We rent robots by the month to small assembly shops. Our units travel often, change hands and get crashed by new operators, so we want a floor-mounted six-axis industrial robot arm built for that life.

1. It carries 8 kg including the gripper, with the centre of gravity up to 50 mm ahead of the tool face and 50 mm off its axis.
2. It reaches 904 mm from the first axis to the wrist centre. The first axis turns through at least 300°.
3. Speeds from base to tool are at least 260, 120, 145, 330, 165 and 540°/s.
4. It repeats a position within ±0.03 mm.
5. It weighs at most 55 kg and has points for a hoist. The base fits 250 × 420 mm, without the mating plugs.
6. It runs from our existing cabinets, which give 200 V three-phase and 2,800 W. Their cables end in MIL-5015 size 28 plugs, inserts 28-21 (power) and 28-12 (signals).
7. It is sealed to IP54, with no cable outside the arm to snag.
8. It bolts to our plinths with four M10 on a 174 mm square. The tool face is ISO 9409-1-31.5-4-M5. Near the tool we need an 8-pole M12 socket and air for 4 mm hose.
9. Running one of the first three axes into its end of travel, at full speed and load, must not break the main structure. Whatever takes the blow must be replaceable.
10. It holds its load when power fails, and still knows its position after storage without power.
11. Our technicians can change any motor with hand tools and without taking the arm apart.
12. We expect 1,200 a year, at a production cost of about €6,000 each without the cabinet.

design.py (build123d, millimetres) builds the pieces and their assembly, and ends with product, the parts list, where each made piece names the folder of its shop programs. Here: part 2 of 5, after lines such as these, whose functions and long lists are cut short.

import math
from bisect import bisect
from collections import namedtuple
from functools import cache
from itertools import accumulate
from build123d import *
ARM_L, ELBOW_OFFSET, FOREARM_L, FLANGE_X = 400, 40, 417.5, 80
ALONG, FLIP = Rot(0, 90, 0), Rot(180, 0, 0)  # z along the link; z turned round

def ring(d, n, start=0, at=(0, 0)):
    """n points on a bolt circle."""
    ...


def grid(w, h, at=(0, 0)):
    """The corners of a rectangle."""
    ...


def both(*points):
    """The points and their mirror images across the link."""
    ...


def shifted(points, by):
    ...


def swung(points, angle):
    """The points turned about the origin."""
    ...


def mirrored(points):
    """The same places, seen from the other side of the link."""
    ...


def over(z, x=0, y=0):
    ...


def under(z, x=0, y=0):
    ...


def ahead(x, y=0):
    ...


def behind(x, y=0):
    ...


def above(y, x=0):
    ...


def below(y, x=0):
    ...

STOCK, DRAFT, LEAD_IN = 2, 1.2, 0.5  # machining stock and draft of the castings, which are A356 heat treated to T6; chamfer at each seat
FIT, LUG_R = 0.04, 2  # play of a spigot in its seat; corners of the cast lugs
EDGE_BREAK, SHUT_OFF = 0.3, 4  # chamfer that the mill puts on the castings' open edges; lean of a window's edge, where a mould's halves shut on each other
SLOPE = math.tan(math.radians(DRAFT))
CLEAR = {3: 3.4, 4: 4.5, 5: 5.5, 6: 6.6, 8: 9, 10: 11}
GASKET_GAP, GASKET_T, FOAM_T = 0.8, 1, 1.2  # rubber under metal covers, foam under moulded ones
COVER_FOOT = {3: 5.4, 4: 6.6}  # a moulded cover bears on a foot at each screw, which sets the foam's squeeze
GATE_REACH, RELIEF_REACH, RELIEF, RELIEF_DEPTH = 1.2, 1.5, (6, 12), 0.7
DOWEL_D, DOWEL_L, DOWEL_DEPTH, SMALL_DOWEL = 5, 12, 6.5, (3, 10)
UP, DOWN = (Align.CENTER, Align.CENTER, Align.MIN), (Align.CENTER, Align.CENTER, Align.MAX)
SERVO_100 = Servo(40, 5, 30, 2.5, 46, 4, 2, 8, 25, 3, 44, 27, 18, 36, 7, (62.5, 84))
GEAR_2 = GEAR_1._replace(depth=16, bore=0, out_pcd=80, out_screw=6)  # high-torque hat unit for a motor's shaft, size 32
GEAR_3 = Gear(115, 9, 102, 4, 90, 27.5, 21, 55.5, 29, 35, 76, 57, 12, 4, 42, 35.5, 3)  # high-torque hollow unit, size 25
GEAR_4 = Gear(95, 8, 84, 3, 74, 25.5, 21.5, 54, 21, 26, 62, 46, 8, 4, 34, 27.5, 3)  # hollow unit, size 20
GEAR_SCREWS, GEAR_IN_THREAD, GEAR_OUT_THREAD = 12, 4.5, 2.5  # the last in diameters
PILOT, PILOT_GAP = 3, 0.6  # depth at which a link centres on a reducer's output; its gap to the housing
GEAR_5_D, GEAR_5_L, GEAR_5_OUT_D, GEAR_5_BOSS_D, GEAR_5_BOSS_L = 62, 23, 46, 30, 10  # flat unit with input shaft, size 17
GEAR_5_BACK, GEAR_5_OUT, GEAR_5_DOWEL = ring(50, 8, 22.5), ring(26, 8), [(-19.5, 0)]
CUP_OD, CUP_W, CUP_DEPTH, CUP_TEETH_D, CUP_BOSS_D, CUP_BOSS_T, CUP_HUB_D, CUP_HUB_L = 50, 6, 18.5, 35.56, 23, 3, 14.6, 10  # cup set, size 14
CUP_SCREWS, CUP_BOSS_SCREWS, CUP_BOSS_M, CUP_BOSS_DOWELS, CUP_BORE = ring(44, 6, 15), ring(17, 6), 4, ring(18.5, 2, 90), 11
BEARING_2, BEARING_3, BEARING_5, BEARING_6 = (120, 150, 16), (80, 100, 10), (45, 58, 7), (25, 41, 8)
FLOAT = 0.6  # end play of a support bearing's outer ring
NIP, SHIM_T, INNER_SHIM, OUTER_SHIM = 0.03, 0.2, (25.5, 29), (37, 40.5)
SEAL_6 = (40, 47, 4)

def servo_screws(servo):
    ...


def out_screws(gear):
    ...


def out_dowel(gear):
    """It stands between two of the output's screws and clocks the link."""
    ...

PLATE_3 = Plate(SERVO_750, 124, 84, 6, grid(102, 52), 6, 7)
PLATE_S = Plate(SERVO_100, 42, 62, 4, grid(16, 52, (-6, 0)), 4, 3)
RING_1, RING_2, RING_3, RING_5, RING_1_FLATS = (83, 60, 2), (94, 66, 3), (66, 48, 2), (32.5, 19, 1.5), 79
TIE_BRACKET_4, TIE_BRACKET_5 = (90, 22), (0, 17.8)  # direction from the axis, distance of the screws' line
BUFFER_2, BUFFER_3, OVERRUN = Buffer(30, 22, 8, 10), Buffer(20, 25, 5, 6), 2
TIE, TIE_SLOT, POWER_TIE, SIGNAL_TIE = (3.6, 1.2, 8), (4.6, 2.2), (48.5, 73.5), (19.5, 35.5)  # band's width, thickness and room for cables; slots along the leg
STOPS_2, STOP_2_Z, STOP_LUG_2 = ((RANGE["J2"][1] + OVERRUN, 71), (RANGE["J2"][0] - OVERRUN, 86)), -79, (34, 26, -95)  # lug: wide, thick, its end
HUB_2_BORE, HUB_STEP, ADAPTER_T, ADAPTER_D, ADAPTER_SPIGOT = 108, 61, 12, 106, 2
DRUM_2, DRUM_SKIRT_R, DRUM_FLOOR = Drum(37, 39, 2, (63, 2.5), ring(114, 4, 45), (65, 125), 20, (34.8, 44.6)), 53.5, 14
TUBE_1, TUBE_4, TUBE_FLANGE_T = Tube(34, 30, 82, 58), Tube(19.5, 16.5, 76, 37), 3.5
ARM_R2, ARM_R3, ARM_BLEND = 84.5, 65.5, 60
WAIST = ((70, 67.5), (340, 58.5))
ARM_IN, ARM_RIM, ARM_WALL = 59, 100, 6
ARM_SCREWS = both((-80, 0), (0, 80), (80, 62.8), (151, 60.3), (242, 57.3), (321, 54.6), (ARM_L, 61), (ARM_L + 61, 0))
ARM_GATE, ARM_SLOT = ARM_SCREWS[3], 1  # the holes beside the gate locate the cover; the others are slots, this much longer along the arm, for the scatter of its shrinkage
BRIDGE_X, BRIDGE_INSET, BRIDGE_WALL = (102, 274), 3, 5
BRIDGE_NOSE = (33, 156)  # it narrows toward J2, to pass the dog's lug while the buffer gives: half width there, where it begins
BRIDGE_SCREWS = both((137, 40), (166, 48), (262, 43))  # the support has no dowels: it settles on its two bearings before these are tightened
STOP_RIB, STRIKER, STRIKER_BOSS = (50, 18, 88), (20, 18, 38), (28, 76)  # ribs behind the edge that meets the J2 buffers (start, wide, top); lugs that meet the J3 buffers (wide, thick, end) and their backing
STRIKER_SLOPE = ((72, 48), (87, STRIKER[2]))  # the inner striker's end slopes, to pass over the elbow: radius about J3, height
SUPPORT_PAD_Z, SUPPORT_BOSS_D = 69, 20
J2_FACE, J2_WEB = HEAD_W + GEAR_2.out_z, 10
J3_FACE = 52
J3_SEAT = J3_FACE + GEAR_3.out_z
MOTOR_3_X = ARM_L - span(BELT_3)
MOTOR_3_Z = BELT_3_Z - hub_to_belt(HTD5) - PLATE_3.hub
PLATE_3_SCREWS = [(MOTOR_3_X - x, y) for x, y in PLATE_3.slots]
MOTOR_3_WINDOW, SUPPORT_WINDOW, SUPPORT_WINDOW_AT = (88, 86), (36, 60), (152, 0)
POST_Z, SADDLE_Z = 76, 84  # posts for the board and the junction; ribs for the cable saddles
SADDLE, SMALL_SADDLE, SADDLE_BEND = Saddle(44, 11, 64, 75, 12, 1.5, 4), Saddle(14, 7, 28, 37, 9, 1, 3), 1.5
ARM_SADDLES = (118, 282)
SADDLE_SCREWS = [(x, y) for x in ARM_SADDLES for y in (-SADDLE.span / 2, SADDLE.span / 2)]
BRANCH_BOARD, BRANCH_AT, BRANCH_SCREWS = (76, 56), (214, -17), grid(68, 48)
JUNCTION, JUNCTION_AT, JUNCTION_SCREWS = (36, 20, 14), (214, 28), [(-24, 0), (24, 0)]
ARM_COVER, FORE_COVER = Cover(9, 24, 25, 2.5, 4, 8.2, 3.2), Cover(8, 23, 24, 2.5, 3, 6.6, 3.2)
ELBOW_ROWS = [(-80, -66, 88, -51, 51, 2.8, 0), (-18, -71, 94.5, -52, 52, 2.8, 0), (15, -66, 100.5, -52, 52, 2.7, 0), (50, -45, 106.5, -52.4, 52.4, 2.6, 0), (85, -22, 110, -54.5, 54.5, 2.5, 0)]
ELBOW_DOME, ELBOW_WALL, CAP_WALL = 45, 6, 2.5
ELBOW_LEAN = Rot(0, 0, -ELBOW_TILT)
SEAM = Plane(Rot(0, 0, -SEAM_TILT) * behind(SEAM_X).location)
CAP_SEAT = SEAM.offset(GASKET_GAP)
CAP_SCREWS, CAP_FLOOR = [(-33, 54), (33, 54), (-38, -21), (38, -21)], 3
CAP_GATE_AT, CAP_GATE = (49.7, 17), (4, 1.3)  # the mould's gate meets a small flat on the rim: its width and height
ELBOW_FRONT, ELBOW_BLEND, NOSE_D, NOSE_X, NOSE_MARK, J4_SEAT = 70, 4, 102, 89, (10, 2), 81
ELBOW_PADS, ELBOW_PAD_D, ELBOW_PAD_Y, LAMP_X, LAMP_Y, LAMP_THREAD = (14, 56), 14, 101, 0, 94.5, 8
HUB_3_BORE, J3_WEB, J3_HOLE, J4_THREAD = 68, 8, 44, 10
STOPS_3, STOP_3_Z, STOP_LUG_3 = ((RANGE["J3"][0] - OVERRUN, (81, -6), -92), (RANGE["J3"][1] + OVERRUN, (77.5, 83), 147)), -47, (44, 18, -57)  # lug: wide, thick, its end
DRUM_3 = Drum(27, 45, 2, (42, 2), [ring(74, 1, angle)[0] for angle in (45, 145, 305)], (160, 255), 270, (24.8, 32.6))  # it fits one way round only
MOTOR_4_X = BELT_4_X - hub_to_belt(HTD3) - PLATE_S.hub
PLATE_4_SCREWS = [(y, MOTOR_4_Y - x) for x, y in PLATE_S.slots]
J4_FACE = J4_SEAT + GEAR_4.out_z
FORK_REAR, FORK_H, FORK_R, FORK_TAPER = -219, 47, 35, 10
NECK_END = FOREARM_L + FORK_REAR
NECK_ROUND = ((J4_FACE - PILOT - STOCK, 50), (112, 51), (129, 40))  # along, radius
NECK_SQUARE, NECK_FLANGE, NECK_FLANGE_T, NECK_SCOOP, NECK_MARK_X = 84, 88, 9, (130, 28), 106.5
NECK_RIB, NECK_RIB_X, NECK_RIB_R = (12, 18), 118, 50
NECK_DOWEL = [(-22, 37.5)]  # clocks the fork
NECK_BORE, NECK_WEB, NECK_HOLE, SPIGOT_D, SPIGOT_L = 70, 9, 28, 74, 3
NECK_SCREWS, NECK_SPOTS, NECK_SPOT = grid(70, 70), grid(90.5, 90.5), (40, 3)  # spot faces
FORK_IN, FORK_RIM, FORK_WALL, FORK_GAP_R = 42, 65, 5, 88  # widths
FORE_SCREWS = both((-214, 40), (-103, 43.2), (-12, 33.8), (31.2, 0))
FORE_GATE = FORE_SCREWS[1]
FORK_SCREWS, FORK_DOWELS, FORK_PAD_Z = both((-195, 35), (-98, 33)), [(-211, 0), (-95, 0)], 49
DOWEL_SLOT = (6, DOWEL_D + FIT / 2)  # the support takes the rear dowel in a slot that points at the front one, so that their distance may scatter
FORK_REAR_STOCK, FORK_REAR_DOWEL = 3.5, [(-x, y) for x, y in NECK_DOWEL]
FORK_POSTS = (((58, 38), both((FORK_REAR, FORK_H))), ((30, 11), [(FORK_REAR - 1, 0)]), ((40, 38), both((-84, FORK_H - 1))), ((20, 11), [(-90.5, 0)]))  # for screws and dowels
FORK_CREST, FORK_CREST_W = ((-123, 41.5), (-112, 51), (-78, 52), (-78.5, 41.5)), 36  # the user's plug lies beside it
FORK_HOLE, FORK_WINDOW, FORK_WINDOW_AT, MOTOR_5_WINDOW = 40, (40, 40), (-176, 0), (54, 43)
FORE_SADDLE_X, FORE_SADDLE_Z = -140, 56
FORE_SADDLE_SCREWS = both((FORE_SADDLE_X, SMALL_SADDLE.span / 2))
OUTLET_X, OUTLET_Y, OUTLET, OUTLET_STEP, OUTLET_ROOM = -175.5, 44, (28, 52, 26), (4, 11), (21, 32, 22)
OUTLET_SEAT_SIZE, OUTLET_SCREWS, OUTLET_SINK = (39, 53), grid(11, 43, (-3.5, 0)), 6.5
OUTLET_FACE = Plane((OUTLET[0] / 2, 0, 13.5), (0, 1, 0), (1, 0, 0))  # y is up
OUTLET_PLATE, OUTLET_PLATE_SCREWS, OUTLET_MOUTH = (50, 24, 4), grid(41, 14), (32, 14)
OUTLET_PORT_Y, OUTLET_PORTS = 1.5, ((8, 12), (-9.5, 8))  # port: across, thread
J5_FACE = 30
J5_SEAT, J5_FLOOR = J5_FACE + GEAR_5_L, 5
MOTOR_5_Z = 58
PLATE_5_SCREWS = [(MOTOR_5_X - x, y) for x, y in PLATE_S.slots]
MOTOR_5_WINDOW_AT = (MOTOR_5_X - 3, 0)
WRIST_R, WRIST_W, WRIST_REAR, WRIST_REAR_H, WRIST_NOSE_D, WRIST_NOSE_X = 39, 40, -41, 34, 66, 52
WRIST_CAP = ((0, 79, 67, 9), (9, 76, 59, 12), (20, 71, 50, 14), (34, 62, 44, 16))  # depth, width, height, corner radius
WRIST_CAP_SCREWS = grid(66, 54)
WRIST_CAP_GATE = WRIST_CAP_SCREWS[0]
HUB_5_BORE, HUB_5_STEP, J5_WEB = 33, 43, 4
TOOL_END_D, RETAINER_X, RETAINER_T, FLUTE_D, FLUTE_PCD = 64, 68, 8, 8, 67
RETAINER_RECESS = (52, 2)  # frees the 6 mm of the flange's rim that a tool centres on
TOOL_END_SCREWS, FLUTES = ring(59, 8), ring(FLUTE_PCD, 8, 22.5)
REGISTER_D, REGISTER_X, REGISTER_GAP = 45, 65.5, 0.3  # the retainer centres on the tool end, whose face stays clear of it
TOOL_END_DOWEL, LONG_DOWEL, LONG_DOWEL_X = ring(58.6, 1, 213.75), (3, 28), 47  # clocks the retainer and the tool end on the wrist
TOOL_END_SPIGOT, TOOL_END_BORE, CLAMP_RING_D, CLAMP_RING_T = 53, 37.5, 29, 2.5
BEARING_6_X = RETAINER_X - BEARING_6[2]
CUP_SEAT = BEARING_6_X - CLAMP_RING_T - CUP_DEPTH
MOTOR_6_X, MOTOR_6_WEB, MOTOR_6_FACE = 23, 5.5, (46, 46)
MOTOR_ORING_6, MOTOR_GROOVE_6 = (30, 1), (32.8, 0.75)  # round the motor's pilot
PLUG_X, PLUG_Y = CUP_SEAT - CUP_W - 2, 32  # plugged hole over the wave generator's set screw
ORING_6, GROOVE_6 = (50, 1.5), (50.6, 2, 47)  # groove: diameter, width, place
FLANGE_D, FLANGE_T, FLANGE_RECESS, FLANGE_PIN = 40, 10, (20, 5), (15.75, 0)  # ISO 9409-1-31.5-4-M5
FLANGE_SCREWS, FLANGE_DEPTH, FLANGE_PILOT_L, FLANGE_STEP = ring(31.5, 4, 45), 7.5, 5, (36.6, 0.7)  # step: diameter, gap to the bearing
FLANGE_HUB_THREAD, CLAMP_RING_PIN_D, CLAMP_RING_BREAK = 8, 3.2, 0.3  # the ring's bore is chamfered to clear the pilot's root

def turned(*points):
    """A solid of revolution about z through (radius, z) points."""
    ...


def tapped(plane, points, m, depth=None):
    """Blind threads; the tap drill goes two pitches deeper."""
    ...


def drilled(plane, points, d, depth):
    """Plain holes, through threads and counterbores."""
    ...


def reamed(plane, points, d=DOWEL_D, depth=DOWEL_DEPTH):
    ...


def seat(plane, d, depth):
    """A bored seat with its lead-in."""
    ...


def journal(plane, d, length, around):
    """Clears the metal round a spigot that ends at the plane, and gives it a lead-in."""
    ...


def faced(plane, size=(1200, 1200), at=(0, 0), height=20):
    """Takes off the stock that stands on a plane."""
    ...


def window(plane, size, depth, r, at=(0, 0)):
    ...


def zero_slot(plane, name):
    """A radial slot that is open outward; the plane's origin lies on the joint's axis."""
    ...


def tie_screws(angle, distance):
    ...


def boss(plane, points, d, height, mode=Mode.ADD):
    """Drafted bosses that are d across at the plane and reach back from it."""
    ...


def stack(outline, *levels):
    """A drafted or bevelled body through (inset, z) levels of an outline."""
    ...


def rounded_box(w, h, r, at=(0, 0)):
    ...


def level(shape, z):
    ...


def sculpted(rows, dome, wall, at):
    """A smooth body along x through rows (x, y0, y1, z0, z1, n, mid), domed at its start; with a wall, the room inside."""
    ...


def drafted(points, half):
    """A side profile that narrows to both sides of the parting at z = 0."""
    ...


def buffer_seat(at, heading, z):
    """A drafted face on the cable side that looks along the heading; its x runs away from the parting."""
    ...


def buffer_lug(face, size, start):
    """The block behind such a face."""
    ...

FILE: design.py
def drum_bodies(drum, hat, floor, bore):
    """The outside of a cable drum with its openings, and the room in it; hat gives its form at a wall's depth, and the harness comes up through its floor."""
    (flange, t), (start, end) = drum.flange, drum.window
    with BuildPart() as opening:
        with BuildSketch(over(floor + 1)):
            Circle(bore / 2 + 0.5)
            Circle(drum.r + 1, mode=Mode.SUBTRACT)
            Polygon((0, 0), *swung([(2 * flange, 0)], start), *swung([(2 * flange, 0)], end), align=None, mode=Mode.INTERSECT)
        extrude(amount=-floor - 2, taper=SHUT_OFF)
    with BuildPart() as skin:
        add(hat(0, 0))
        Cylinder(flange, t, align=UP)
        add(opening.part, mode=Mode.SUBTRACT)
        drilled(over(t), drum.screws, CLEAR[3], t)
        for z, r in ((drum.h, drum.tie[0] - TIE_SLOT[1] / 2), (floor, drum.tie[1] + TIE_SLOT[1] / 2)):
            window(Plane(Rot(0, 0, drum.tie_angle - 90) * over(z).location), TIE_SLOT, drum.wall, 0.5, (0, r))
    with BuildPart() as room:
        add(hat(drum.wall, -1))
        add(opening.part, mode=Mode.SUBTRACT)
    return skin.part, room.part


def hollowed(skin, room):
    with BuildPart() as shell:
        add(skin)
        add(room, mode=Mode.SUBTRACT)
    return shell.part


@cache
def j2_drum_bodies():
    """Its skirt makes room for the motor's end."""
    def hat(wall, low):
        r, skirt, floor, top = DRUM_2.r - wall, DRUM_SKIRT_R - wall, DRUM_FLOOR - wall, DRUM_2.h - wall
        return turned((0, low), (skirt, low), (skirt - (floor - low) * SLOPE, floor), (r + (top - floor) * SLOPE, floor), (r, top), (0, top))

    return drum_bodies(DRUM_2, hat, DRUM_FLOOR, HUB_2_BORE)


@cache
def j3_drum_bodies():
    def hat(wall, low):
        r, top = DRUM_3.r - wall, DRUM_3.h - wall
        return turned((0, low), (r + (top - low) * SLOPE, low), (r, top), (0, top))

    return drum_bodies(DRUM_3, hat, DRUM_3.flange[1], HUB_3_BORE)


def make_cable_drum():
    return hollowed(*j2_drum_bodies())


def make_j3_cable_drum():
    return hollowed(*j3_drum_bodies())


# ---------------------------------------------------------------- upper arm
def arm_half_width(x):
    (x0, y0), (x1, y1) = WAIST
    return y0 + (y1 - y0) * (x - x0) / (x1 - x0)


@cache
def arm_outline(inset):
    with BuildSketch() as shape:
        Circle(ARM_R2 - inset)
        with Locations((ARM_L, 0)):
            Circle(ARM_R3 - inset)
        Polygon(*both((0, inset - arm_half_width(0)), (ARM_L, inset - arm_half_width(ARM_L))), align=None)
        fillet(shape.vertices().filter_by_position(Axis.X, 5, ARM_L - 5), ARM_BLEND + inset)
    return shape.face()


@cache
def bridge_outline(inset):
    nose, full = BRIDGE_NOSE
    with BuildSketch() as shape:
        Polygon(*both((BRIDGE_X[0], -nose), *((x, BRIDGE_INSET - arm_half_width(x)) for x in (full, BRIDGE_X[1]))), align=None)
        if inset:
            offset(amount=-inset, kind=Kind.INTERSECTION)
        fillet(shape.vertices(), 18 - inset)
    return shape.face()


@cache
def arm_tray():
    """One side of the upper arm, open to its cover."""
    top = ARM_RIM + STOCK
    with BuildPart() as tray:
        add(stack(arm_outline, ((top - ARM_IN) * SLOPE, ARM_IN), (0, top)))
        fillet(level(tray.part, ARM_IN), 3.5)
    with BuildPart() as room:
        add(stack(arm_outline, (ARM_WALL + 2, ARM_IN + ARM_WALL), (ARM_WALL + 0.8, top + 1)))
        fillet(level(room.part, ARM_IN + ARM_WALL), 3)
        boss(over(top + 2), ARM_SCREWS, 13, top + 2 - ARM_IN, Mode.SUBTRACT)
    return tray.part, room.part


@cache
def arm_pocket():
    (_, room), floor = arm_tray(), ARM_IN + ARM_WALL
    with BuildPart() as pocket:
        add(room)
        boss(over(J2_FACE + J2_WEB + STOCK), [(0, 0)], 2 * ARM_R2 - 8, 34, Mode.SUBTRACT)
        boss(over(J3_SEAT + 16), [(ARM_L, 0)], 2 * ARM_R3 - 8, 30, Mode.SUBTRACT)
        boss(over(MOTOR_3_Z + STOCK), PLATE_3_SCREWS, 14, 24, Mode.SUBTRACT)
        add(stack(rounded_box(*MOTOR_3_WINDOW, 8, (MOTOR_3_X, 0)), (0.4, ARM_IN - 1), (0, MOTOR_3_Z + STOCK + 1)))
        add(stack(rounded_box(24, 22, 5, (MOTOR_3_X - MOTOR_3_WINDOW[0] / 2 + 2, 0)), (0.4, ARM_IN - 1), (0, floor + 4)))  # the motor's plugs pass here
        for y in (-26, 26):  # ribs from the seats to the motor's bosses
            for x0, x1 in ((60, MOTOR_3_X - 52), (MOTOR_3_X + 52, ARM_L - 45)):
                add(stack(rounded_box(x1 - x0, 5.6, 2, ((x0 + x1) / 2, y)), (0, floor - 1), (0.5, floor + 14)), mode=Mode.SUBTRACT)
        add(turned((GEAR_2.out_d / 2 + 2, J2_FACE + J2_WEB + 3), (GEAR_2.out_d / 2 + 12, J2_FACE + J2_WEB - 3), (ARM_R2 - 16, J2_FACE + 1), (ARM_R2 - 13, J2_FACE + J2_WEB + 3)))
    return pocket.part


@cache
def arm_casting():
    (tray, _), pocket, end = arm_tray(), arm_pocket(), -ARM_IN - STOCK
    with BuildPart() as hollow:
        add(stack(bridge_outline, (BRIDGE_WALL + (ARM_IN - end) * SLOPE, end - 1), (BRIDGE_WALL + 2 * (ARM_IN - end) * SLOPE, ARM_IN)))
        for x, y in BRIDGE_SCREWS:
            add(stack(rounded_box(13, 24, 6, (x, y + math.copysign(5.5, y))), (0, end - 2), ((end - ARM_IN) * SLOPE, ARM_IN + 1)), mode=Mode.SUBTRACT)
    with BuildPart() as arm:
        add(tray)
        add(stack(bridge_outline, ((ARM_IN - end) * SLOPE, end), (0, ARM_IN + 3)))
        add(pocket, mode=Mode.SUBTRACT)
        add(hollow.part, mode=Mode.SUBTRACT)
        rim, step = GEAR_2.od / 2 - 0.5, GEAR_2.body / 2
        add(turned((0, ARM_IN), (rim, ARM_IN), (rim - 0.5, J2_FACE - 9), (step, J2_FACE - 9), (step - 0.5, J2_FACE - PILOT - STOCK), (0, J2_FACE - PILOT - STOCK)), mode=Mode.SUBTRACT)
        with Locations((ARM_L, 0)):
            rim, bore = GEAR_3.od / 2 - 1.5, GEAR_3.body / 2 - STOCK
            add(turned((0, ARM_IN), (rim, ARM_IN), (rim - 0.4, J3_SEAT - STOCK), (bore, J3_SEAT - STOCK), (bore - 0.5, J3_SEAT + 17), (0, J3_SEAT + 17)), mode=Mode.SUBTRACT)
    return arm.part


def make_upper_arm():
    with BuildPart() as arm:
        add(arm_casting())
        faced(over(ARM_RIM))
        tapped(over(ARM_RIM), ARM_SCREWS, ARM_COVER.screw)
        gate_relief(over(ARM_RIM), arm_outline, ARM_GATE)
        drilled(over(ARM_RIM), [(0, 0)], RING_2[0] + 2, ARM_RIM - J2_FACE - J2_WEB)
        drilled(over(ARM_RIM), PLATE_3_SCREWS, 20, ARM_RIM - MOTOR_3_Z)
        tapped(over(MOTOR_3_Z), PLATE_3_SCREWS, PLATE_3.screw)
        faced(under(-ARM_IN))
        tapped(under(-ARM_IN), BRIDGE_SCREWS, 6)
        for d, z in ((GEAR_2.od + 3, J2_FACE - 7), (GEAR_2.body + 4, J2_FACE - PILOT)):
            drilled(under(ARM_IN), [(0, 0)], d, z - ARM_IN)
        seat(under(J2_FACE - PILOT), GEAR_2.out_d, PILOT)
        drilled(under(J2_FACE), out_screws(GEAR_2), CLEAR[GEAR_2.out_screw], J2_WEB)
        drilled(under(J2_FACE), out_dowel(GEAR_2), DOWEL_D, J2_WEB)
        zero_slot(under(ARM_IN), "arm")
        drilled(under(ARM_IN), [(ARM_L, 0)], GEAR_3.od + 1, J3_SEAT - ARM_IN)
        seat(under(J3_SEAT, ARM_L), GEAR_3.body, 17)
        tapped(under(J3_SEAT, ARM_L), ring(GEAR_3.pcd, GEAR_SCREWS), GEAR_3.screw)
    return arm.part


SUPPORT_POSTS = shifted(BRANCH_SCREWS, BRANCH_AT) + shifted(JUNCTION_SCREWS, JUNCTION_AT)
BRIDGE_PAD = ((BRIDGE_X[1] - BRIDGE_X[0] + 4, 2 * ARM_R2), (sum(BRIDGE_X) / 2, 0))


def j3_buffer_seats():
    return [buffer_seat(at, heading, STOP_3_Z) for _, at, heading in STOPS_3]


def j3_strikers():
    """The faces on the arm's support that meet the J3 buffers."""
    faces = []
    for (angle, _, _), face in zip(STOPS_3, j3_buffer_seats()):
        tip = Plane(FLIP * Pos(ARM_L, 0) * Rot(0, 0, angle - 90) * face.offset(BUFFER_3.length).location)
        faces.append(buffer_seat(tuple(tip.origin)[:2], math.degrees(math.atan2(-tip.z_dir.Y, -tip.z_dir.X)), tip.origin.Z))
    return faces


@cache
def arm_support_pocket():
    (_, room), (start, wide, top) = arm_tray(), STOP_RIB
    with BuildPart() as pocket:
        add(room)
        boss(over(HUB_STEP + BEARING_2[2] + 6), [(0, 0)], 2 * ARM_R2 - 8, 24, Mode.SUBTRACT)
        boss(over(HUB_STEP + BEARING_3[2] + 6), [(ARM_L, 0)], 2 * ARM_R3 - 8, 18, Mode.SUBTRACT)
        boss(over(SUPPORT_PAD_Z + STOCK), BRIDGE_SCREWS, SUPPORT_BOSS_D, 10, Mode.SUBTRACT)
        for angle, x in STOPS_2:
            end, y = x + wide / 2, math.copysign(arm_half_width(x) - wide / 2, -angle)
            add(stack(rounded_box(end - start, wide, 7, ((start + end) / 2, y)), ((ARM_IN - top) * SLOPE, ARM_IN), (0, top)), mode=Mode.SUBTRACT)
        boss(over(STRIKER_BOSS[1]), [tuple(face.offset(-STRIKER[1] / 2).origin)[:2] for face in j3_strikers()], STRIKER_BOSS[0], 14, Mode.SUBTRACT)
        boss(over(POST_Z + STOCK), SUPPORT_POSTS, 7, 16, Mode.SUBTRACT)
        for x in ARM_SADDLES:
            add(stack(rounded_box(10, SADDLE.length, 4, (x, 0)), (0, ARM_IN + 1), (0.6, SADDLE_Z + STOCK)), mode=Mode.SUBTRACT)
    return pocket.part


@cache
def arm_support_casting():
    """Drawn like the belt side and turned over at assembly."""
    (tray, _), pocket = arm_tray(), arm_support_pocket()
    with BuildPart() as support:
        add(tray)
        add(stack(bridge_outline, (2.1, ARM_IN - STOCK), (2, ARM_IN + 1)))
        add([buffer_lug(face, STRIKER, ARM_IN + 1) for face in j3_strikers()])
        with Locations((ARM_L, 0)):
            add(turned(*STRIKER_SLOPE, (STRIKER_SLOPE[0][0], STRIKER[2])), mode=Mode.SUBTRACT)
        add(pocket, mode=Mode.SUBTRACT)
        for x, (_, od, w) in ((0, BEARING_2), (ARM_L, BEARING_3)):
            with Locations((x, 0)):
                add(turned((0, ARM_IN), (od / 2 - STOCK, ARM_IN), (od / 2 - STOCK - 0.4, HUB_STEP + w - STOCK), (od / 2 - 5, HUB_STEP + w - STOCK), (od / 2 - 5.3, HUB_STEP + w + 7), (0, HUB_STEP + w + 7)), mode=Mode.SUBTRACT)
        add(stack(rounded_box(*SUPPORT_WINDOW, 12, SUPPORT_WINDOW_AT), (0, ARM_IN - STOCK), (0.4, ARM_IN + ARM_WALL + 1)), mode=Mode.SUBTRACT)
    return support.part


def make_arm_support():
    with BuildPart() as support:
        add(arm_support_casting())
        faced(over(ARM_RIM))
        tapped(over(ARM_RIM), ARM_SCREWS, ARM_COVER.screw)
        gate_relief(over(ARM_RIM), arm_outline, ARM_GATE)
        drilled(over(POST_Z - 3), BRIDGE_SCREWS, 12, POST_Z - 3 - SUPPORT_PAD_Z)
        drilled(over(SUPPORT_PAD_Z), BRIDGE_SCREWS, CLEAR[6], SUPPORT_PAD_Z - ARM_IN)
        drilled(over(POST_Z + 3), SUPPORT_POSTS, 12, 3)
        tapped(over(POST_Z), SUPPORT_POSTS, 3)
        for x in ARM_SADDLES:
            window(over(SADDLE_Z + 3), (12.1, SADDLE.length + 12), 3, 6, (x, 0))
        tapped(over(SADDLE_Z), SADDLE_SCREWS, SADDLE.screw)
        faced(under(ARM_IN), *BRIDGE_PAD)
        zero_slot(under(ARM_IN, ARM_L), "support")
        for x, (_, od, w) in ((0, BEARING_2), (ARM_L, BEARING_3)):
            seat(under(ARM_IN, x), od, HUB_STEP + w + FLOAT - ARM_IN)
    return support.part


def edge_normal(outline, point):
    """Direction in degrees from a screw to the nearest edge."""
    near = outline(0).outer_wire().closest_points(Vector(*point))[0] - Vector(*point)
    return math.degrees(math.atan2(near.Y, near.X))


def relief_plane(rim, outline, gate):
    """The middle of the relief under a cover's gate; its x points out of the rim."""
    edge = outline(0).outer_wire().distance_to(Vector(*gate))
    return Plane(rim.location * Pos(*gate) * Rot(0, 0, edge_normal(outline, gate)) * Pos(edge - RELIEF_REACH + RELIEF[0] / 2, 0))


def gate_relief(rim, outline, gate):
    with BuildSketch(relief_plane(rim, outline, gate)) as shape:
        SlotOverall(*RELIEF[::-1], rotation=90)
    extrude(shape.sketch, amount=-RELIEF_DEPTH, mode=Mode.SUBTRACT)


def notches(outline, points, d, z0, z1):
    """Drafted recesses that open toward the edge, one at each rim screw."""
    with BuildPart() as notch:
        with BuildSketch(over(z0)):
            with Locations((10, 0)):
                SlotCenterToCenter(20, d)
        extrude(amount=z1 - z0, taper=-1.5)
    return [notch.part.moved(Pos(*p) * Rot(0, 0, edge_normal(outline, p))) for p in points]


@cache
def cover_bodies(outline, cover, screws):
    """The outside of a side cover with its screw recesses, and the room in it."""
    def dish(wall, low):
        drop = wall * 0.55
        with BuildPart() as body:
            add(stack(outline, (wall + 0.035 * low, low), (wall + 0.035 * cover.skirt, cover.skirt - drop), (cover.bevel + 0.3 * wall, cover.height - wall)))
            fillet(level(body.part, cover.height - wall), 9 - wall)
            fillet(level(body.part, cover.skirt - drop), 3.6 - wall)
        return body.part

    outside, inside = dish(0, 0), dish(cover.wall, -1)
    with BuildPart() as skin:
        add(outside)
        add(notches(outline, screws, cover.notch, cover.floor, cover.height), mode=Mode.SUBTRACT)
    with BuildPart() as room:
        add(inside)
        add(notches(outline, screws, cover.notch + 1.6 * cover.wall, -2, cover.height), mode=Mode.SUBTRACT)
    return skin.part, room.part


def feet(outline, screws, m):
    """The pads under a cover's screws; they run out to its edge."""
    edge, places = outline(0), [Pos(*p) * Rot(0, 0, edge_normal(outline, p)) for p in screws]
    with BuildPart() as pads:
        with BuildSketch():
            with Locations(*places):
                with Locations((5, 0)):
                    SlotCenterToCenter(10, COVER_FOOT[m])
            add(edge, mode=Mode.INTERSECT)
        extrude(amount=-GASKET_GAP)
    return pads.solids()


def screw_holes(screws, m, floor, slotted=()):
    """What the core pins leave in a moulded cover: round holes, and slots along x."""
    with BuildPart() as pins:
        with BuildSketch(over(floor)):
            for at in screws:
                with Locations(at):
                    if at in slotted:
                        SlotCenterToCenter(ARM_SLOT, CLEAR[m])
                    else:
                        Circle(CLEAR[m] / 2)
        extrude(amount=-floor - 2)
    return pins.solids()


def moulded(skin, room, pads, holes):
    with BuildPart() as shell:
        add(skin)
        add(room, mode=Mode.SUBTRACT)
        add(pads)
        add(holes, mode=Mode.SUBTRACT)
    return shell.part


def side_cover(outline, cover, screws, slotted=()):
    """The outside, the room, the feet and the holes."""
    return *cover_bodies(outline, cover, tuple(screws)), feet(outline, screws, cover.screw), screw_holes(screws, cover.screw, cover.floor, slotted)


def arm_cover_features():
    return side_cover(arm_outline, ARM_COVER, ARM_SCREWS, [at for at in ARM_SCREWS if at not in both(ARM_GATE)])


def make_arm_cover():
    return moulded(*arm_cover_features())


# ---------------------------------------------------------------- elbow
@cache
def elbow_skin(wall=0, cap=False):
    return sculpted(ELBOW_ROWS, ELBOW_DOME, wall, Plane(CAP_SEAT.location.inverse() * ELBOW_LEAN if cap else ELBOW_LEAN))


@cache
def elbow_pattern():
    hub, end = BEARING_3[0] / 2, HUB_STEP + BEARING_3[2] + STOCK
    with BuildPart() as elbow:
        add(elbow_skin())
        add(drafted([(-100, -110), (ELBOW_FRONT, -110), (ELBOW_FRONT, 130), (-100, 130)], 60), mode=Mode.INTERSECT)
        split(bisect_by=Plane.XY)
        fillet(elbow.edges().filter_by_position(Axis.X, ELBOW_FRONT - 2, ELBOW_FRONT + 1).filter_by(GeomType.BSPLINE), ELBOW_BLEND)
        mirror(about=Plane.XY)
        with Locations(ahead(0, ELBOW_OFFSET)):
            add(turned((0, ELBOW_FRONT - 5), (NOSE_D / 2, ELBOW_FRONT - 5), (NOSE_D / 2, NOSE_X + STOCK), (0, NOSE_X + STOCK + 1.2)))
        add(drafted(grid(NOSE_X + STOCK - ELBOW_FRONT + 5, 2 * NOSE_MARK[1], ((NOSE_X + STOCK + ELBOW_FRONT - 5) / 2, ELBOW_OFFSET + NOSE_D / 2)), NOSE_MARK[0] / 2))  # zero mark
        boss(over(J3_FACE + PILOT + STOCK), [(0, 0)], GEAR_3.out_d + 8, 35)
        add([buffer_lug(face, STOP_LUG_3, 0) & drafted(grid(2 * (NOSE_X + STOCK + 1), 2 * ELBOW_OFFSET + NOSE_D + NOSE_MARK[1]), 60) for face in j3_buffer_seats()])
        add(turned((0, -end), (hub + STOCK, -end), (hub + STOCK + 0.3, -HUB_STEP - STOCK), (hub + 4, -HUB_STEP - STOCK), (hub + 5, -20), (0, -20)))
        boss(above(ELBOW_PAD_Y + STOCK), [(x, 0) for x in ELBOW_PADS], ELBOW_PAD_D, 12)
        split(bisect_by=SEAM.offset(STOCK), keep=Keep.BOTTOM)
    return elbow.part


@cache
def elbow_core():
    end, hub, nose = HUB_STEP + BEARING_3[2] + STOCK, HUB_3_BORE / 2 - STOCK, GEAR_4.body / 2 - STOCK
    with BuildPart() as core:
        add(elbow_skin(ELBOW_WALL))
        split(bisect_by=behind(ELBOW_FRONT - ELBOW_WALL - 1), keep=Keep.TOP)
        split(bisect_by=SEAM.offset(STOCK), keep=Keep.BOTTOM)
        with Locations((0, 0, J3_FACE - J3_WEB - STOCK)):
            Cylinder(GEAR_3.out_d / 2 - 1, 12, align=UP, mode=Mode.SUBTRACT)
        boss(behind(MOTOR_4_X + PLATE_S.t - STOCK), PLATE_4_SCREWS, 10, 36, Mode.SUBTRACT)
        boss(below(LAMP_Y - 9), [(LAMP_X, 0)], 15, 8, Mode.SUBTRACT)
        with BuildSketch(SEAM.offset(STOCK + 3)):
            with Locations(*[(z + math.copysign(8, z), y) for z, y in CAP_SCREWS]):
                SlotCenterToCenter(16, 11)
        extrude(amount=-STOCK - 15, mode=Mode.SUBTRACT)
        add(turned((0, -end), (hub, -end), (hub, -20), (0, -20)))
        add(turned((0, 30), (J3_HOLE / 2 - STOCK, 30), (J3_HOLE / 2 - STOCK, J3_FACE + PILOT + STOCK), (0, J3_FACE + PILOT + STOCK)))
        with Locations(ahead(0, ELBOW_OFFSET)):
            add(turned((0, 50), (nose, 50), (nose, J4_SEAT + STOCK), (GEAR_4.od / 2 - STOCK - 1, J4_SEAT + STOCK), (GEAR_4.od / 2 - STOCK - 1, NOSE_X + STOCK + 2), (0, NOSE_X + STOCK + 2)))
    return core.part


def make_elbow_housing():
    side, end, j4 = over(J3_FACE), under(-HUB_STEP - BEARING_3[2]), ahead(J4_SEAT, ELBOW_OFFSET)
    with BuildPart() as elbow:
        add(elbow_pattern())
        add(elbow_core(), mode=Mode.SUBTRACT)
        drilled(side.offset(PILOT + 4), [(0, 0)], GEAR_3.out_d + 14, 4)
        seat(side.offset(PILOT), GEAR_3.out_d, PILOT)
        drilled(side, [(0, 0)], J3_HOLE, J3_WEB + 4)
        drilled(side.offset(-J3_WEB), [(0, 0)], RING_3[0] + 1, 4)
        drilled(side, out_screws(GEAR_3), CLEAR[GEAR_3.out_screw], J3_WEB)
        drilled(side, out_dowel(GEAR_3), DOWEL_D, J3_WEB)
        faced(end)
        journal(end, BEARING_3[0], BEARING_3[2], BEARING_3[0] + 16)
        seat(end, HUB_3_BORE, 40)
        tapped(end, DRUM_3.screws, 3)
        zero_slot(under(STOP_LUG_3[2]), "elbow")
        for face in j3_buffer_seats():
            tapped(face, [(0, 0)], BUFFER_3.m, BUFFER_3.stud + 2)
        faced(ahead(NOSE_X))
        zero_slot(ahead(NOSE_X, ELBOW_OFFSET), "nose")
        drilled(ahead(NOSE_X, ELBOW_OFFSET), [(0, 0)], GEAR_4.od + 0.6, NOSE_X - J4_SEAT)
        seat(j4, GEAR_4.body, 20)
        tapped(j4, ring(GEAR_4.pcd, GEAR_SCREWS), GEAR_4.screw, J4_THREAD)
        faced(SEAM)
        tapped(SEAM, CAP_SCREWS, 4, 8)
        drilled(behind(MOTOR_4_X + PLATE_S.t - 4), PLATE_4_SCREWS, 11, 4)
        tapped(behind(MOTOR_4_X + PLATE_S.t), PLATE_4_SCREWS, PLATE_S.screw)
        faced(above(ELBOW_PAD_Y))
        tapped(above(ELBOW_PAD_Y), [(x, 0) for x in ELBOW_PADS], 4, 5)
        drilled(above(ELBOW_PAD_Y), [(LAMP_X, 0)], 12, ELBOW_PAD_Y - LAMP_Y)
        drilled(above(LAMP_Y), [(LAMP_X, 0)], LAMP_THREAD, 10)
    return elbow.part


@cache
def elbow_cap_bodies():
    """The outside of the cap with its screw wells, and the room in it; it is drawn on its rim."""
    def wells(d, start):
        with Locations(over(start)):
            with Locations(*CAP_SCREWS):
                Cone(d / 2, d / 2 + 45 * SLOPE, 45, align=UP, mode=Mode.SUBTRACT)

    with BuildPart() as skin:
        add(elbow_skin(0, True))
        split(bisect_by=over(0), keep=Keep.TOP)
        wells(8, CAP_FLOOR)
        with Locations(CAP_GATE_AT):
            Box(1, *CAP_GATE, align=(Align.MAX, Align.CENTER, Align.MIN))
    with BuildPart() as room:
        add(elbow_skin(CAP_WALL, True))
        split(bisect_by=over(-1), keep=Keep.TOP)
        wells(12, -2)
    return skin.part, room.part


def elbow_cap_features():
    pads = [Solid.make_cylinder(COVER_FOOT[4] / 2 + 0.7, GASKET_GAP, under(0, *at)) for at in CAP_SCREWS]
    return *elbow_cap_bodies(), pads, screw_holes(CAP_SCREWS, 4, CAP_FLOOR)


def make_elbow_cap():
    return moulded(*elbow_cap_features())


# ---------------------------------------------------------------- forearm
def roofed(z0, z1, half):
    """A block whose ends, top and bottom are drafted about x = 0, where the neck's mould parts."""
    return drafted([(z0, -half), (z1, -half), (z1, half), (z0, half)], 55).moved(Plane((0, 0, 0), (0, 0, 1), (1, 0, 0)).location)

@cache
def neck_pattern():
    (start, r), _, (waist, _) = NECK_ROUND
    flange, (scoop, corner) = NECK_END - NECK_FLANGE_T, NECK_SCOOP
    with BuildPart() as plate:
        with BuildSketch(over(flange - 4)):
            RectangleRounded(NECK_FLANGE, NECK_FLANGE + 2, 8)
        extrude(amount=NECK_FLANGE_T + 8)
        add(roofed(flange - STOCK - 0.5, NECK_END + STOCK + 1, NECK_FLANGE / 2 + 0.5), mode=Mode.INTERSECT)
    with BuildPart() as trunk:
        with BuildSketch(over(waist - 8)):
            RectangleRounded(NECK_SQUARE, NECK_SQUARE + 2, NECK_SQUARE / 2 - 1)
        with BuildSketch(over(flange)):
            RectangleRounded(NECK_SQUARE, NECK_SQUARE + 2, 8)
        loft(ruled=True)
        add(roofed(start, NECK_END, NECK_SQUARE / 2 + 0.5), mode=Mode.INTERSECT)
        for x, y in grid(2, 2):  # scoops for the screw heads
            for z, inner in ((scoop, corner + 1.5), (flange, corner)):
                with BuildSketch(over(z)):
                    with Locations((x * (inner + 14.5), y * (inner + 14.5))):
                        RectangleRounded(30, 30, 7, rotation=-2 * x * y)
            loft(ruled=True, mode=Mode.SUBTRACT)
    with BuildPart() as neck:
        add(turned((0, start - 2), (r, start - 2), *((a, z) for z, a in NECK_ROUND[1:]), (0, waist)))
        fillet(level(neck.part, NECK_ROUND[1][0]), 10)
        add(roofed(start - 1.1, NECK_END, 60), mode=Mode.INTERSECT)
        add([trunk.part, plate.part])
        with Locations((0, NECK_ROUND[1][1], NECK_MARK_X)):  # zero mark
            Box(10, 6, 11)
        for side in (-1, 1):  # a flat rib on each side of the cone
            with BuildSketch(Plane((side * NECK_RIB_R, 0, NECK_RIB_X), (0, side, 0), (side, 0, 0))):
                RectangleRounded(*NECK_RIB, 2)
            extrude(amount=-12, taper=-5)
    return neck.part


@cache
def neck_core():
    web, bore, hole = J4_FACE + NECK_WEB + STOCK, NECK_BORE / 2, NECK_HOLE / 2 - STOCK
    return turned((0, NECK_ROUND[0][0] + 1), (hole, NECK_ROUND[0][0] + 1), (hole, web), (bore - 3, web), (bore, web + 3), (bore, NECK_END + 1), (0, NECK_END + 1))


def make_neck():
    rear = under(J4_FACE - PILOT)
    with BuildPart() as neck:
        add(neck_pattern())
        add(neck_core(), mode=Mode.SUBTRACT)
        faced(rear)
        seat(rear, GEAR_4.out_d, PILOT)
        for d, depth in ((TUBE_4.flange + 0.2, TUBE_FLANGE_T), (NECK_HOLE, NECK_WEB + 1)):
            drilled(under(J4_FACE), [(0, 0)], d, depth)
        drilled(under(J4_FACE), out_screws(GEAR_4), CLEAR[GEAR_4.out_screw], NECK_WEB)
        drilled(under(J4_FACE), out_dowel(GEAR_4), DOWEL_D, NECK_WEB)
        zero_slot(rear, "neck")
        drilled(under(J4_FACE + NECK_WEB), [(0, 0)], GEAR_4.out_pcd + 9, 3)
        faced(over(NECK_END))
        seat(over(NECK_END), SPIGOT_D, SPIGOT_L + 1)
        drilled(over(NECK_END), NECK_SCREWS, CLEAR[6], NECK_FLANGE_T)
        reamed(over(NECK_END), NECK_DOWEL)
        drilled(over(NECK_END - NECK_FLANGE_T), NECK_SPOTS, *NECK_SPOT)
    return neck.part


@cache
def fork_outline(inset, rear=FORK_REAR):
    r, h, a = FORK_R - inset, FORK_H - inset, math.radians(FORK_TAPER)
    knee, touch = (r / math.cos(a) - h) / math.tan(a), (r * math.sin(a), r * math.cos(a))
    with BuildSketch() as shape:
        with BuildLine():
            Polyline(touch, (knee, h), (rear + inset, h), (rear + inset, -h), (knee, -h), (touch[0], -touch[1]))
            ThreePointArc((touch[0], -touch[1]), (r, 0), touch)
        make_face()
        fillet(shape.vertices().filter_by_position(Axis.X, knee - 1, knee + 1), 200 - inset)
        fillet(shape.vertices().group_by(Axis.X)[0], 4 + inset / 4)
    return shape.face()


def fork_block_outline(inset, rear=FORK_REAR):
    """The box between the cheeks; its front clears the wrist."""
    h, r = FORK_H - inset, FORK_GAP_R + inset
    with BuildSketch() as shape:
        with Locations((rear + inset, 0)):
            Rectangle(-rear - 60, 2 * h, align=(Align.MIN, Align.CENTER))
        Circle(r, mode=Mode.SUBTRACT)
        fillet(shape.vertices(), 4 + inset / 4)
    return shape.face()


def fork_room():
    top = FORK_RIM + STOCK
    with BuildPart() as room:
        add(stack(fork_outline, (FORK_WALL + 0.6, FORK_IN + FORK_WALL), (FORK_WALL, top + 1)))
        fillet(level(room.part, FORK_IN + FORK_WALL), 2.5)
        boss(over(top + 2), FORE_SCREWS, 10, top + 2 - FORK_IN, Mode.SUBTRACT)
    return room.part


@cache
def fork_casting():
    rear, top, end, room = FORK_REAR - SPIGOT_L - FORK_REAR_STOCK, FORK_RIM + STOCK, -FORK_IN - STOCK, fork_room()
    fall = (FORK_IN - end) * SLOPE
    with BuildPart() as pocket:
        add(room)
        boss(over(J5_SEAT + J5_FLOOR + STOCK), [(0, 0)], 2 * FORK_R + 14, 16, Mode.SUBTRACT)
        boss(over(MOTOR_5_Z + STOCK), PLATE_5_SCREWS, 8.6, 16, Mode.SUBTRACT)
    with BuildPart() as hollow:
        add(stack(fork_block_outline, (5.5 + fall, end - 1), (5.5 + 2 * fall, FORK_IN)))
        for (length, width), places in FORK_POSTS:
            for at in places:
                add(stack(rounded_box(length, width, 5, at), (0, end - 2), (-fall, FORK_IN + 1)), mode=Mode.SUBTRACT)
    with BuildPart() as fork:
        add(stack(lambda inset: fork_outline(inset, rear), (0, FORK_IN), ((top - FORK_IN) * SLOPE, top)))
        add(stack(lambda inset: fork_block_outline(inset, rear), (fall, end), (0, FORK_IN)))
        with BuildSketch(under(FORK_IN)):
            Polygon(*mirrored(FORK_CREST), align=None)
        extrude(amount=FORK_CREST_W, taper=DRAFT)
        add(pocket.part, mode=Mode.SUBTRACT)
        add(hollow.part, mode=Mode.SUBTRACT)
    return fork.part


def make_fork():
    rear, top = behind(FORK_REAR), above(OUTLET_Y, OUTLET_X)
    with BuildPart() as fork:
        add(fork_casting())
        faced(over(FORK_RIM))
        tapped(over(FORK_RIM), FORE_SCREWS, FORE_COVER.screw, 7)
        gate_relief(over(FORK_RIM), fork_outline, FORE_GATE)
        drilled(over(FORK_RIM), GEAR_5_BACK, 7, FORK_RIM - J5_SEAT - J5_FLOOR)
        drilled(over(FORK_RIM), [(0, 0)], GEAR_5_BOSS_D + 1, FORK_RIM - FORK_IN)
        drilled(over(J5_SEAT + J5_FLOOR), GEAR_5_BACK, CLEAR[3], J5_FLOOR)
        drilled(over(FORK_RIM), PLATE_5_SCREWS, 12, FORK_RIM - MOTOR_5_Z)
        tapped(over(MOTOR_5_Z), PLATE_5_SCREWS, PLATE_S.screw)
        window(over(FORK_RIM), MOTOR_5_WINDOW, FORK_RIM - FORK_IN + 1, 4, MOTOR_5_WINDOW_AT)
        faced(under(-FORK_IN))
        tapped(under(-FORK_IN), FORK_SCREWS, 5)
        reamed(under(-FORK_IN), FORK_DOWELS, depth=DOWEL_DEPTH)
        seat(under(FORK_IN), GEAR_5_D, J5_SEAT - FORK_IN)
        faced(rear.offset(SPIGOT_L))
        journal(rear.offset(SPIGOT_L), SPIGOT_D - FIT, SPIGOT_L, 180)
        seat(rear.offset(SPIGOT_L), FORK_HOLE, 24)
        tapped(rear.offset(SPIGOT_L), tie_screws(*TIE_BRACKET_4), 3)
        tapped(rear, NECK_SCREWS, 6, 13)
        reamed(rear, FORK_REAR_DOWEL)
        window(top.offset(4), OUTLET_SEAT_SIZE, 4, 4)
        window(top, OUTLET_ROOM[:2], 10, 5)
        drilled(top, OUTLET_SCREWS, 3, 8)
    return fork.part


@cache
def fork_support_pocket():
    room, w = fork_room(), BEARING_5[2]
    with BuildPart() as pocket:
        add(room)
        boss(over(HUB_5_STEP + w + 5), [(0, 0)], 2 * FORK_R + 2, 12, Mode.SUBTRACT)
        boss(over(FORK_PAD_Z + STOCK + 1), FORK_SCREWS + FORK_DOWELS, 17, 9, Mode.SUBTRACT)
        add(stack(rounded_box(8, SMALL_SADDLE.length, 3, (FORE_SADDLE_X, 0)), (0, FORK_IN + 1), (0.4, FORE_SADDLE_Z + STOCK)), mode=Mode.SUBTRACT)
    return pocket.part


@cache
def fork_support_casting():
    """Drawn like the belt side and turned over at assembly."""
    top, pocket, (_, od, w) = FORK_RIM + STOCK, fork_support_pocket(), BEARING_5
    with BuildPart() as support:
        add(stack(fork_outline, (0.3 + (top - FORK_IN) * SLOPE, FORK_IN - STOCK), (0.2, top)))
        add(pocket, mode=Mode.SUBTRACT)
        add(turned((0, FORK_IN - STOCK), (od / 2 - STOCK, FORK_IN - STOCK), (od / 2 - STOCK - 0.3, HUB_5_STEP + w + 6), (0, HUB_5_STEP + w + 6)), mode=Mode.SUBTRACT)
        add(stack(rounded_box(*FORK_WINDOW, 10, FORK_WINDOW_AT), (0, FORK_IN - STOCK), (0.3, FORK_IN + FORK_WALL + 1)), mode=Mode.SUBTRACT)
    return support.part


def make_fork_support():
    with BuildPart() as support:
        add(fork_support_casting())
        faced(over(FORK_RIM))
        tapped(over(FORK_RIM), FORE_SCREWS, FORE_COVER.screw, 7)
        gate_relief(over(FORK_RIM), fork_outline, FORE_GATE)
        drilled(over(FORK_PAD_Z + 5), FORK_SCREWS, 10, 5)
        drilled(over(FORK_PAD_Z), FORK_SCREWS, CLEAR[5], FORK_PAD_Z - FORK_IN)
        window(over(FORE_SADDLE_Z + 3), (10.1, SMALL_SADDLE.length + 10), 3, 5, (FORE_SADDLE_X, 0))
        tapped(over(FORE_SADDLE_Z), FORE_SADDLE_SCREWS, SMALL_SADDLE.screw)
        faced(under(FORK_IN))
        reamed(under(FORK_IN), FORK_DOWELS[1:])
        with BuildSketch(under(FORK_IN)):
            with Locations(FORK_DOWELS[0]):
                SlotOverall(*DOWEL_SLOT)
        extrude(amount=-DOWEL_DEPTH, mode=Mode.SUBTRACT)
        zero_slot(under(FORK_IN), "cheek")
        seat(under(FORK_IN), BEARING_5[1], HUB_5_STEP + BEARING_5[2] + FLOAT - FORK_IN)
    return support.part


def forearm_cover_features():
    return side_cover(fork_outline, FORE_COVER, FORE_SCREWS)


def make_forearm_cover():
    return moulded(*forearm_cover_features())


def outlet_sole(inset):
    return rounded_box(OUTLET[0] + OUTLET_STEP[0], OUTLET[1], 3, (-OUTLET_STEP[0] / 2, 0))(inset)


def make_outlet_box():
    with BuildPart() as box:
        with BuildSketch():
            RectangleRounded(*OUTLET[:2], 3)
        extrude(amount=OUTLET[2])
        chamfer(level(box.part, OUTLET[2]), 1.5)
        extrude(outlet_sole(0), amount=OUTLET_STEP[1], dir=(0, 0, 1))
        window(under(0), OUTLET_ROOM[:2], OUTLET_ROOM[2], 5)
        window(OUTLET_FACE, OUTLET_MOUTH, 9, 4, (0, OUTLET_PORT_Y))
        drilled(over(OUTLET[2]), OUTLET_SCREWS, CLEAR[3], OUTLET[2])
        drilled(over(OUTLET[2]), OUTLET_SCREWS, 6, OUTLET_SINK)
        tapped(OUTLET_FACE, OUTLET_PLATE_SCREWS, 3, 6)
    return box.part


# ---------------------------------------------------------------- wrist
@cache
def wrist_pattern():
    hub, end, rear = BEARING_5[0] / 2, HUB_5_STEP + BEARING_5[2] + STOCK, WRIST_REAR - STOCK - 1
    with BuildPart() as wrist:
        with BuildSketch():
            with BuildLine():
                Polyline((0, WRIST_R + 0.5), (rear - 8, WRIST_REAR_H + 0.5), (rear - 8, -WRIST_REAR_H - 0.5), (0, -WRIST_R - 0.5))
                ThreePointArc((0, -WRIST_R - 0.5), (WRIST_R + 0.5, 0), (0, WRIST_R + 0.5))
            make_face()
        extrude(amount=WRIST_W, both=True, taper=DRAFT)
        fillet(level(wrist.part, WRIST_W) + level(wrist.part, -WRIST_W), 4)
        add(drafted([(rear, -50), (60, -50), (60, 50), (rear, 50)], 45), mode=Mode.INTERSECT)
        with Locations(ahead(0)):
            add(turned((0, 10), (WRIST_NOSE_D / 2 + 2, 10), (WRIST_NOSE_D / 2, WRIST_NOSE_X + STOCK), (0, WRIST_NOSE_X + STOCK + 0.8)))
        add(turned((0, -end), (hub + STOCK, -end), (hub + STOCK + 0.2, -HUB_5_STEP - STOCK), (hub + 3.2, -HUB_5_STEP - STOCK), (hub + 3.5, -30), (0, -30)))
        add(turned((0, J5_FACE + PILOT + STOCK), (GEAR_5_D / 2 - 1, J5_FACE + PILOT + STOCK), (GEAR_5_D / 2 - 0.7, WRIST_W + 1), (0, WRIST_W + 1)), mode=Mode.SUBTRACT)
    return wrist.part


@cache
def wrist_core():
    rear, web, floor = WRIST_REAR - STOCK - 2, MOTOR_6_X - STOCK, J5_FACE - J5_WEB - STOCK
    with BuildPart() as core:
        with BuildSketch(over(floor)):
            Polygon(*both((rear, -27), (6, -31), (web, -24)), align=None)
        extrude(amount=-floor - WRIST_W + 7)
        fillet(core.edges().filter_by_position(Axis.X, rear + 1, 0), 11)
        with Locations(ahead(0)):
            add(turned((0, 10), (SERVO_100.pilot / 2 - STOCK, 10), (SERVO_100.pilot / 2 - STOCK, MOTOR_6_X + MOTOR_6_WEB + STOCK), (TOOL_END_SPIGOT / 2 - STOCK, MOTOR_6_X + MOTOR_6_WEB + STOCK),
                       (TOOL_END_SPIGOT / 2 - STOCK, WRIST_NOSE_X + STOCK + 1), (0, WRIST_NOSE_X + STOCK + 1)))
        with Locations((0, 0, -20)):
            Cylinder(HUB_5_BORE / 2 - STOCK, HUB_5_STEP + BEARING_5[2] + STOCK - 20, align=DOWN)
    return core.part


def make_wrist_housing():
    end, nose, rear = under(-HUB_5_STEP - BEARING_5[2]), ahead(WRIST_NOSE_X), behind(WRIST_REAR)
    with BuildPart() as wrist:
        add(wrist_pattern())
        add(wrist_core(), mode=Mode.SUBTRACT)
        drilled(over(WRIST_W), [(0, 0)], GEAR_5_D + 2, WRIST_W - J5_FACE - PILOT)
        seat(over(J5_FACE + PILOT), GEAR_5_OUT_D, PILOT)
        drilled(over(J5_FACE), GEAR_5_OUT, CLEAR[3], J5_WEB)
        drilled(over(J5_FACE), GEAR_5_DOWEL, SMALL_DOWEL[0], J5_WEB + STOCK)
        faced(end)
        journal(end, BEARING_5[0], BEARING_5[2], BEARING_5[0] + 12)
        seat(end, HUB_5_BORE, J5_FACE - J5_WEB - end.origin.Z)
        tapped(end, mirrored(tie_screws(*TIE_BRACKET_5)), 3)
        zero_slot(under(-WRIST_W), "wrist")
        faced(nose)
        seat(nose, TOOL_END_SPIGOT, WRIST_NOSE_X - MOTOR_6_X - MOTOR_6_WEB)
        drilled(nose, [(0, 0)], SERVO_100.pilot, WRIST_NOSE_X - MOTOR_6_X + 3)
        tapped(nose, TOOL_END_SCREWS, 3, 7)
        reamed(nose, TOOL_END_DOWEL, LONG_DOWEL[0], WRIST_NOSE_X - LONG_DOWEL_X + 0.5)
        drilled(ahead(MOTOR_6_X + MOTOR_6_WEB), servo_screws(SERVO_100), SERVO_100.screw, MOTOR_6_WEB)
        faced(rear)
        window(behind(MOTOR_6_X - 3), MOTOR_6_FACE, 3, 8)
        drilled(behind(MOTOR_6_X), [(0, 0)], *MOTOR_GROOVE_6)
        tapped(rear, WRIST_CAP_SCREWS, 3, 7)
        gate_relief(rear, wrist_cap_rim, WRIST_CAP_GATE)
        drilled(above(WRIST_R), [(PLUG_X, 0)], 5, WRIST_R - TOOL_END_SPIGOT / 2 + 1)
    return wrist.part


def wrist_cap_rim(inset):
    return rounded_box(*WRIST_CAP[0][1:])(inset)


@cache
def wrist_cap_bodies(wall=2.2):
    """The outside of the cap with its screw recesses, and the room in it; it is drawn on its rim."""
    def dome(wall):
        with BuildPart() as body:
            for k, (depth, w, h, r) in enumerate(WRIST_CAP):
                with BuildSketch(over(depth - wall * (k == len(WRIST_CAP) - 1))):
                    RectangleRounded(w - 2.2 * wall, h - 2.3 * wall, r - wall)
            loft()
            fillet(level(body.part, WRIST_CAP[-1][0] - wall), 4 - wall)
        return body.part

    outside, inside = dome(0), dome(wall)
    with BuildPart() as skin:
        add(outside)
        add(notches(wrist_cap_rim, WRIST_CAP_SCREWS, 6.6, CAP_FLOOR, 36), mode=Mode.SUBTRACT)
    with BuildPart() as room:
        add(inside)
        add(notches(wrist_cap_rim, WRIST_CAP_SCREWS, 10.6, -1, 36), mode=Mode.SUBTRACT)
    return skin.part, room.part


def wrist_cap_features():
    return *wrist_cap_bodies(), feet(wrist_cap_rim, WRIST_CAP_SCREWS, 3), screw_holes(WRIST_CAP_SCREWS, 3, CAP_FLOOR)


def make_wrist_cap():
    return moulded(*wrist_cap_features())


def fluted(z0, z1):
    drilled(over(z1), FLUTES, FLUTE_D, z1 - z0)
    drilled(over(z1), TOOL_END_SCREWS, CLEAR[3], z1 - z0)
    drilled(over(z1), TOOL_END_DOWEL, LONG_DOWEL[0], z1 - z0)


def make_tool_end():
    """Holds the J6 bearing in front and the circular spline behind."""
    r, spigot, bore, od, (groove, width, at) = TOOL_END_D / 2, (TOOL_END_SPIGOT - FIT) / 2, TOOL_END_BORE / 2, BEARING_6[1] / 2, GROOVE_6
    register, shoulder, front, floor = (REGISTER_D - FIT) / 2, REGISTER_X - NIP, RETAINER_X - REGISTER_GAP, BEARING_6_X - SHIM_T
    with BuildPart() as housing:
        add(turned((CUP_OD / 2, CUP_SEAT - 2), (spigot - LEAD_IN, CUP_SEAT - 2), (spigot, CUP_SEAT - 2 + LEAD_IN), (spigot, at), (groove / 2, at), (groove / 2, at + width), (spigot, at + width), (spigot, WRIST_NOSE_X),
                   (r, WRIST_NOSE_X), (r, shoulder), (register, shoulder), (register, front - LEAD_IN), (register - LEAD_IN, front), (od + LEAD_IN, front), (od, front - LEAD_IN),
                   (od, floor), (bore, floor), (bore, CUP_SEAT), (CUP_OD / 2, CUP_SEAT)))
        fluted(WRIST_NOSE_X, REGISTER_X)
        tapped(under(CUP_SEAT), mirrored(CUP_SCREWS), 3, 7)
    return housing.part


def make_retainer():
    r, top, seal, lip = TOOL_END_D / 2, RETAINER_X + RETAINER_T, SEAL_6[1] / 2, TOOL_END_BORE / 2
    recess, floor, free, register = RETAINER_RECESS[0] / 2, top - RETAINER_RECESS[1], FLANGE_D / 2 + 1, REGISTER_D / 2
    with BuildPart() as ring_:
        add(turned((lip, RETAINER_X), (register, RETAINER_X), (register, REGISTER_X + LEAD_IN), (register + LEAD_IN, REGISTER_X), (r, REGISTER_X), (r, top), (recess, top), (recess, floor),
                   (seal + LEAD_IN, floor), (seal, floor - LEAD_IN), (seal, floor - SEAL_6[2]), (free, floor - SEAL_6[2]), (free, RETAINER_X + 1.5), (lip, RETAINER_X + 1.5)))
        fluted(REGISTER_X, top)
        zero_slot(over(top), "retainer")
    return ring_.part


def make_tool_flange():
    """The face is ISO 9409-1-31.5-4-M5; the pilot behind centres the flexspline."""
    r, hub, back, (recess, depth) = FLANGE_D / 2, BEARING_6[0] / 2, FLANGE_X - FLANGE_T, FLANGE_RECESS
    pilot, tip, end = (CUP_BORE - FIT / 2) / 2, BEARING_6_X - FLANGE_PILOT_L, BEARING_6_X + NIP
    step, shoulder, clear = FLANGE_STEP[0] / 2, RETAINER_X + SHIM_T, RETAINER_X + FLANGE_STEP[1]
    with BuildPart() as flange:
        add(turned((0, tip), (pilot - LEAD_IN, tip), (pilot, tip + LEAD_IN), (pilot, end), (hub - LEAD_IN, end), (hub, end + LEAD_IN),
                   (hub, shoulder), (CLAMP_RING_D / 2, shoulder), (CLAMP_RING_D / 2, clear), (step, clear), (step, back), (r - LEAD_IN, back), (r, back + LEAD_IN), (r, FLANGE_X - LEAD_IN),
                   (r - LEAD_IN, FLANGE_X), (recess / 2 + LEAD_IN, FLANGE_X), (recess / 2, FLANGE_X - LEAD_IN), (recess / 2, FLANGE_X - depth), (0, FLANGE_X - depth)))
        tapped(over(FLANGE_X), FLANGE_SCREWS, 5, FLANGE_DEPTH)
        reamed(over(FLANGE_X), [FLANGE_PIN], 5, FLANGE_DEPTH)
        zero_slot(over(FLANGE_X), "flange")
        tapped(under(end), CUP_BOSS_SCREWS, CUP_BOSS_M, FLANGE_HUB_THREAD)
        reamed(under(end), CUP_BOSS_DOWELS, SMALL_DOWEL[0], SMALL_DOWEL[1] / 2 + 0.5)
    return flange.part


def make_clamp_ring():
    with BuildPart() as ring_:
        add(turned((CUP_BORE / 2, 0), (CLAMP_RING_D / 2, 0), (CLAMP_RING_D / 2, CLAMP_RING_T), (CUP_BORE / 2, CLAMP_RING_T)))
        chamfer(level(ring_.part, CLAMP_RING_T).sort_by(SortBy.RADIUS)[0], CLAMP_RING_BREAK)
        drilled(over(CLAMP_RING_T), CUP_BOSS_SCREWS, CLEAR[CUP_BOSS_M], CLAMP_RING_T)
        drilled(over(CLAMP_RING_T), CUP_BOSS_DOWELS, CLAMP_RING_PIN_D, CLAMP_RING_T)
    return ring_.part
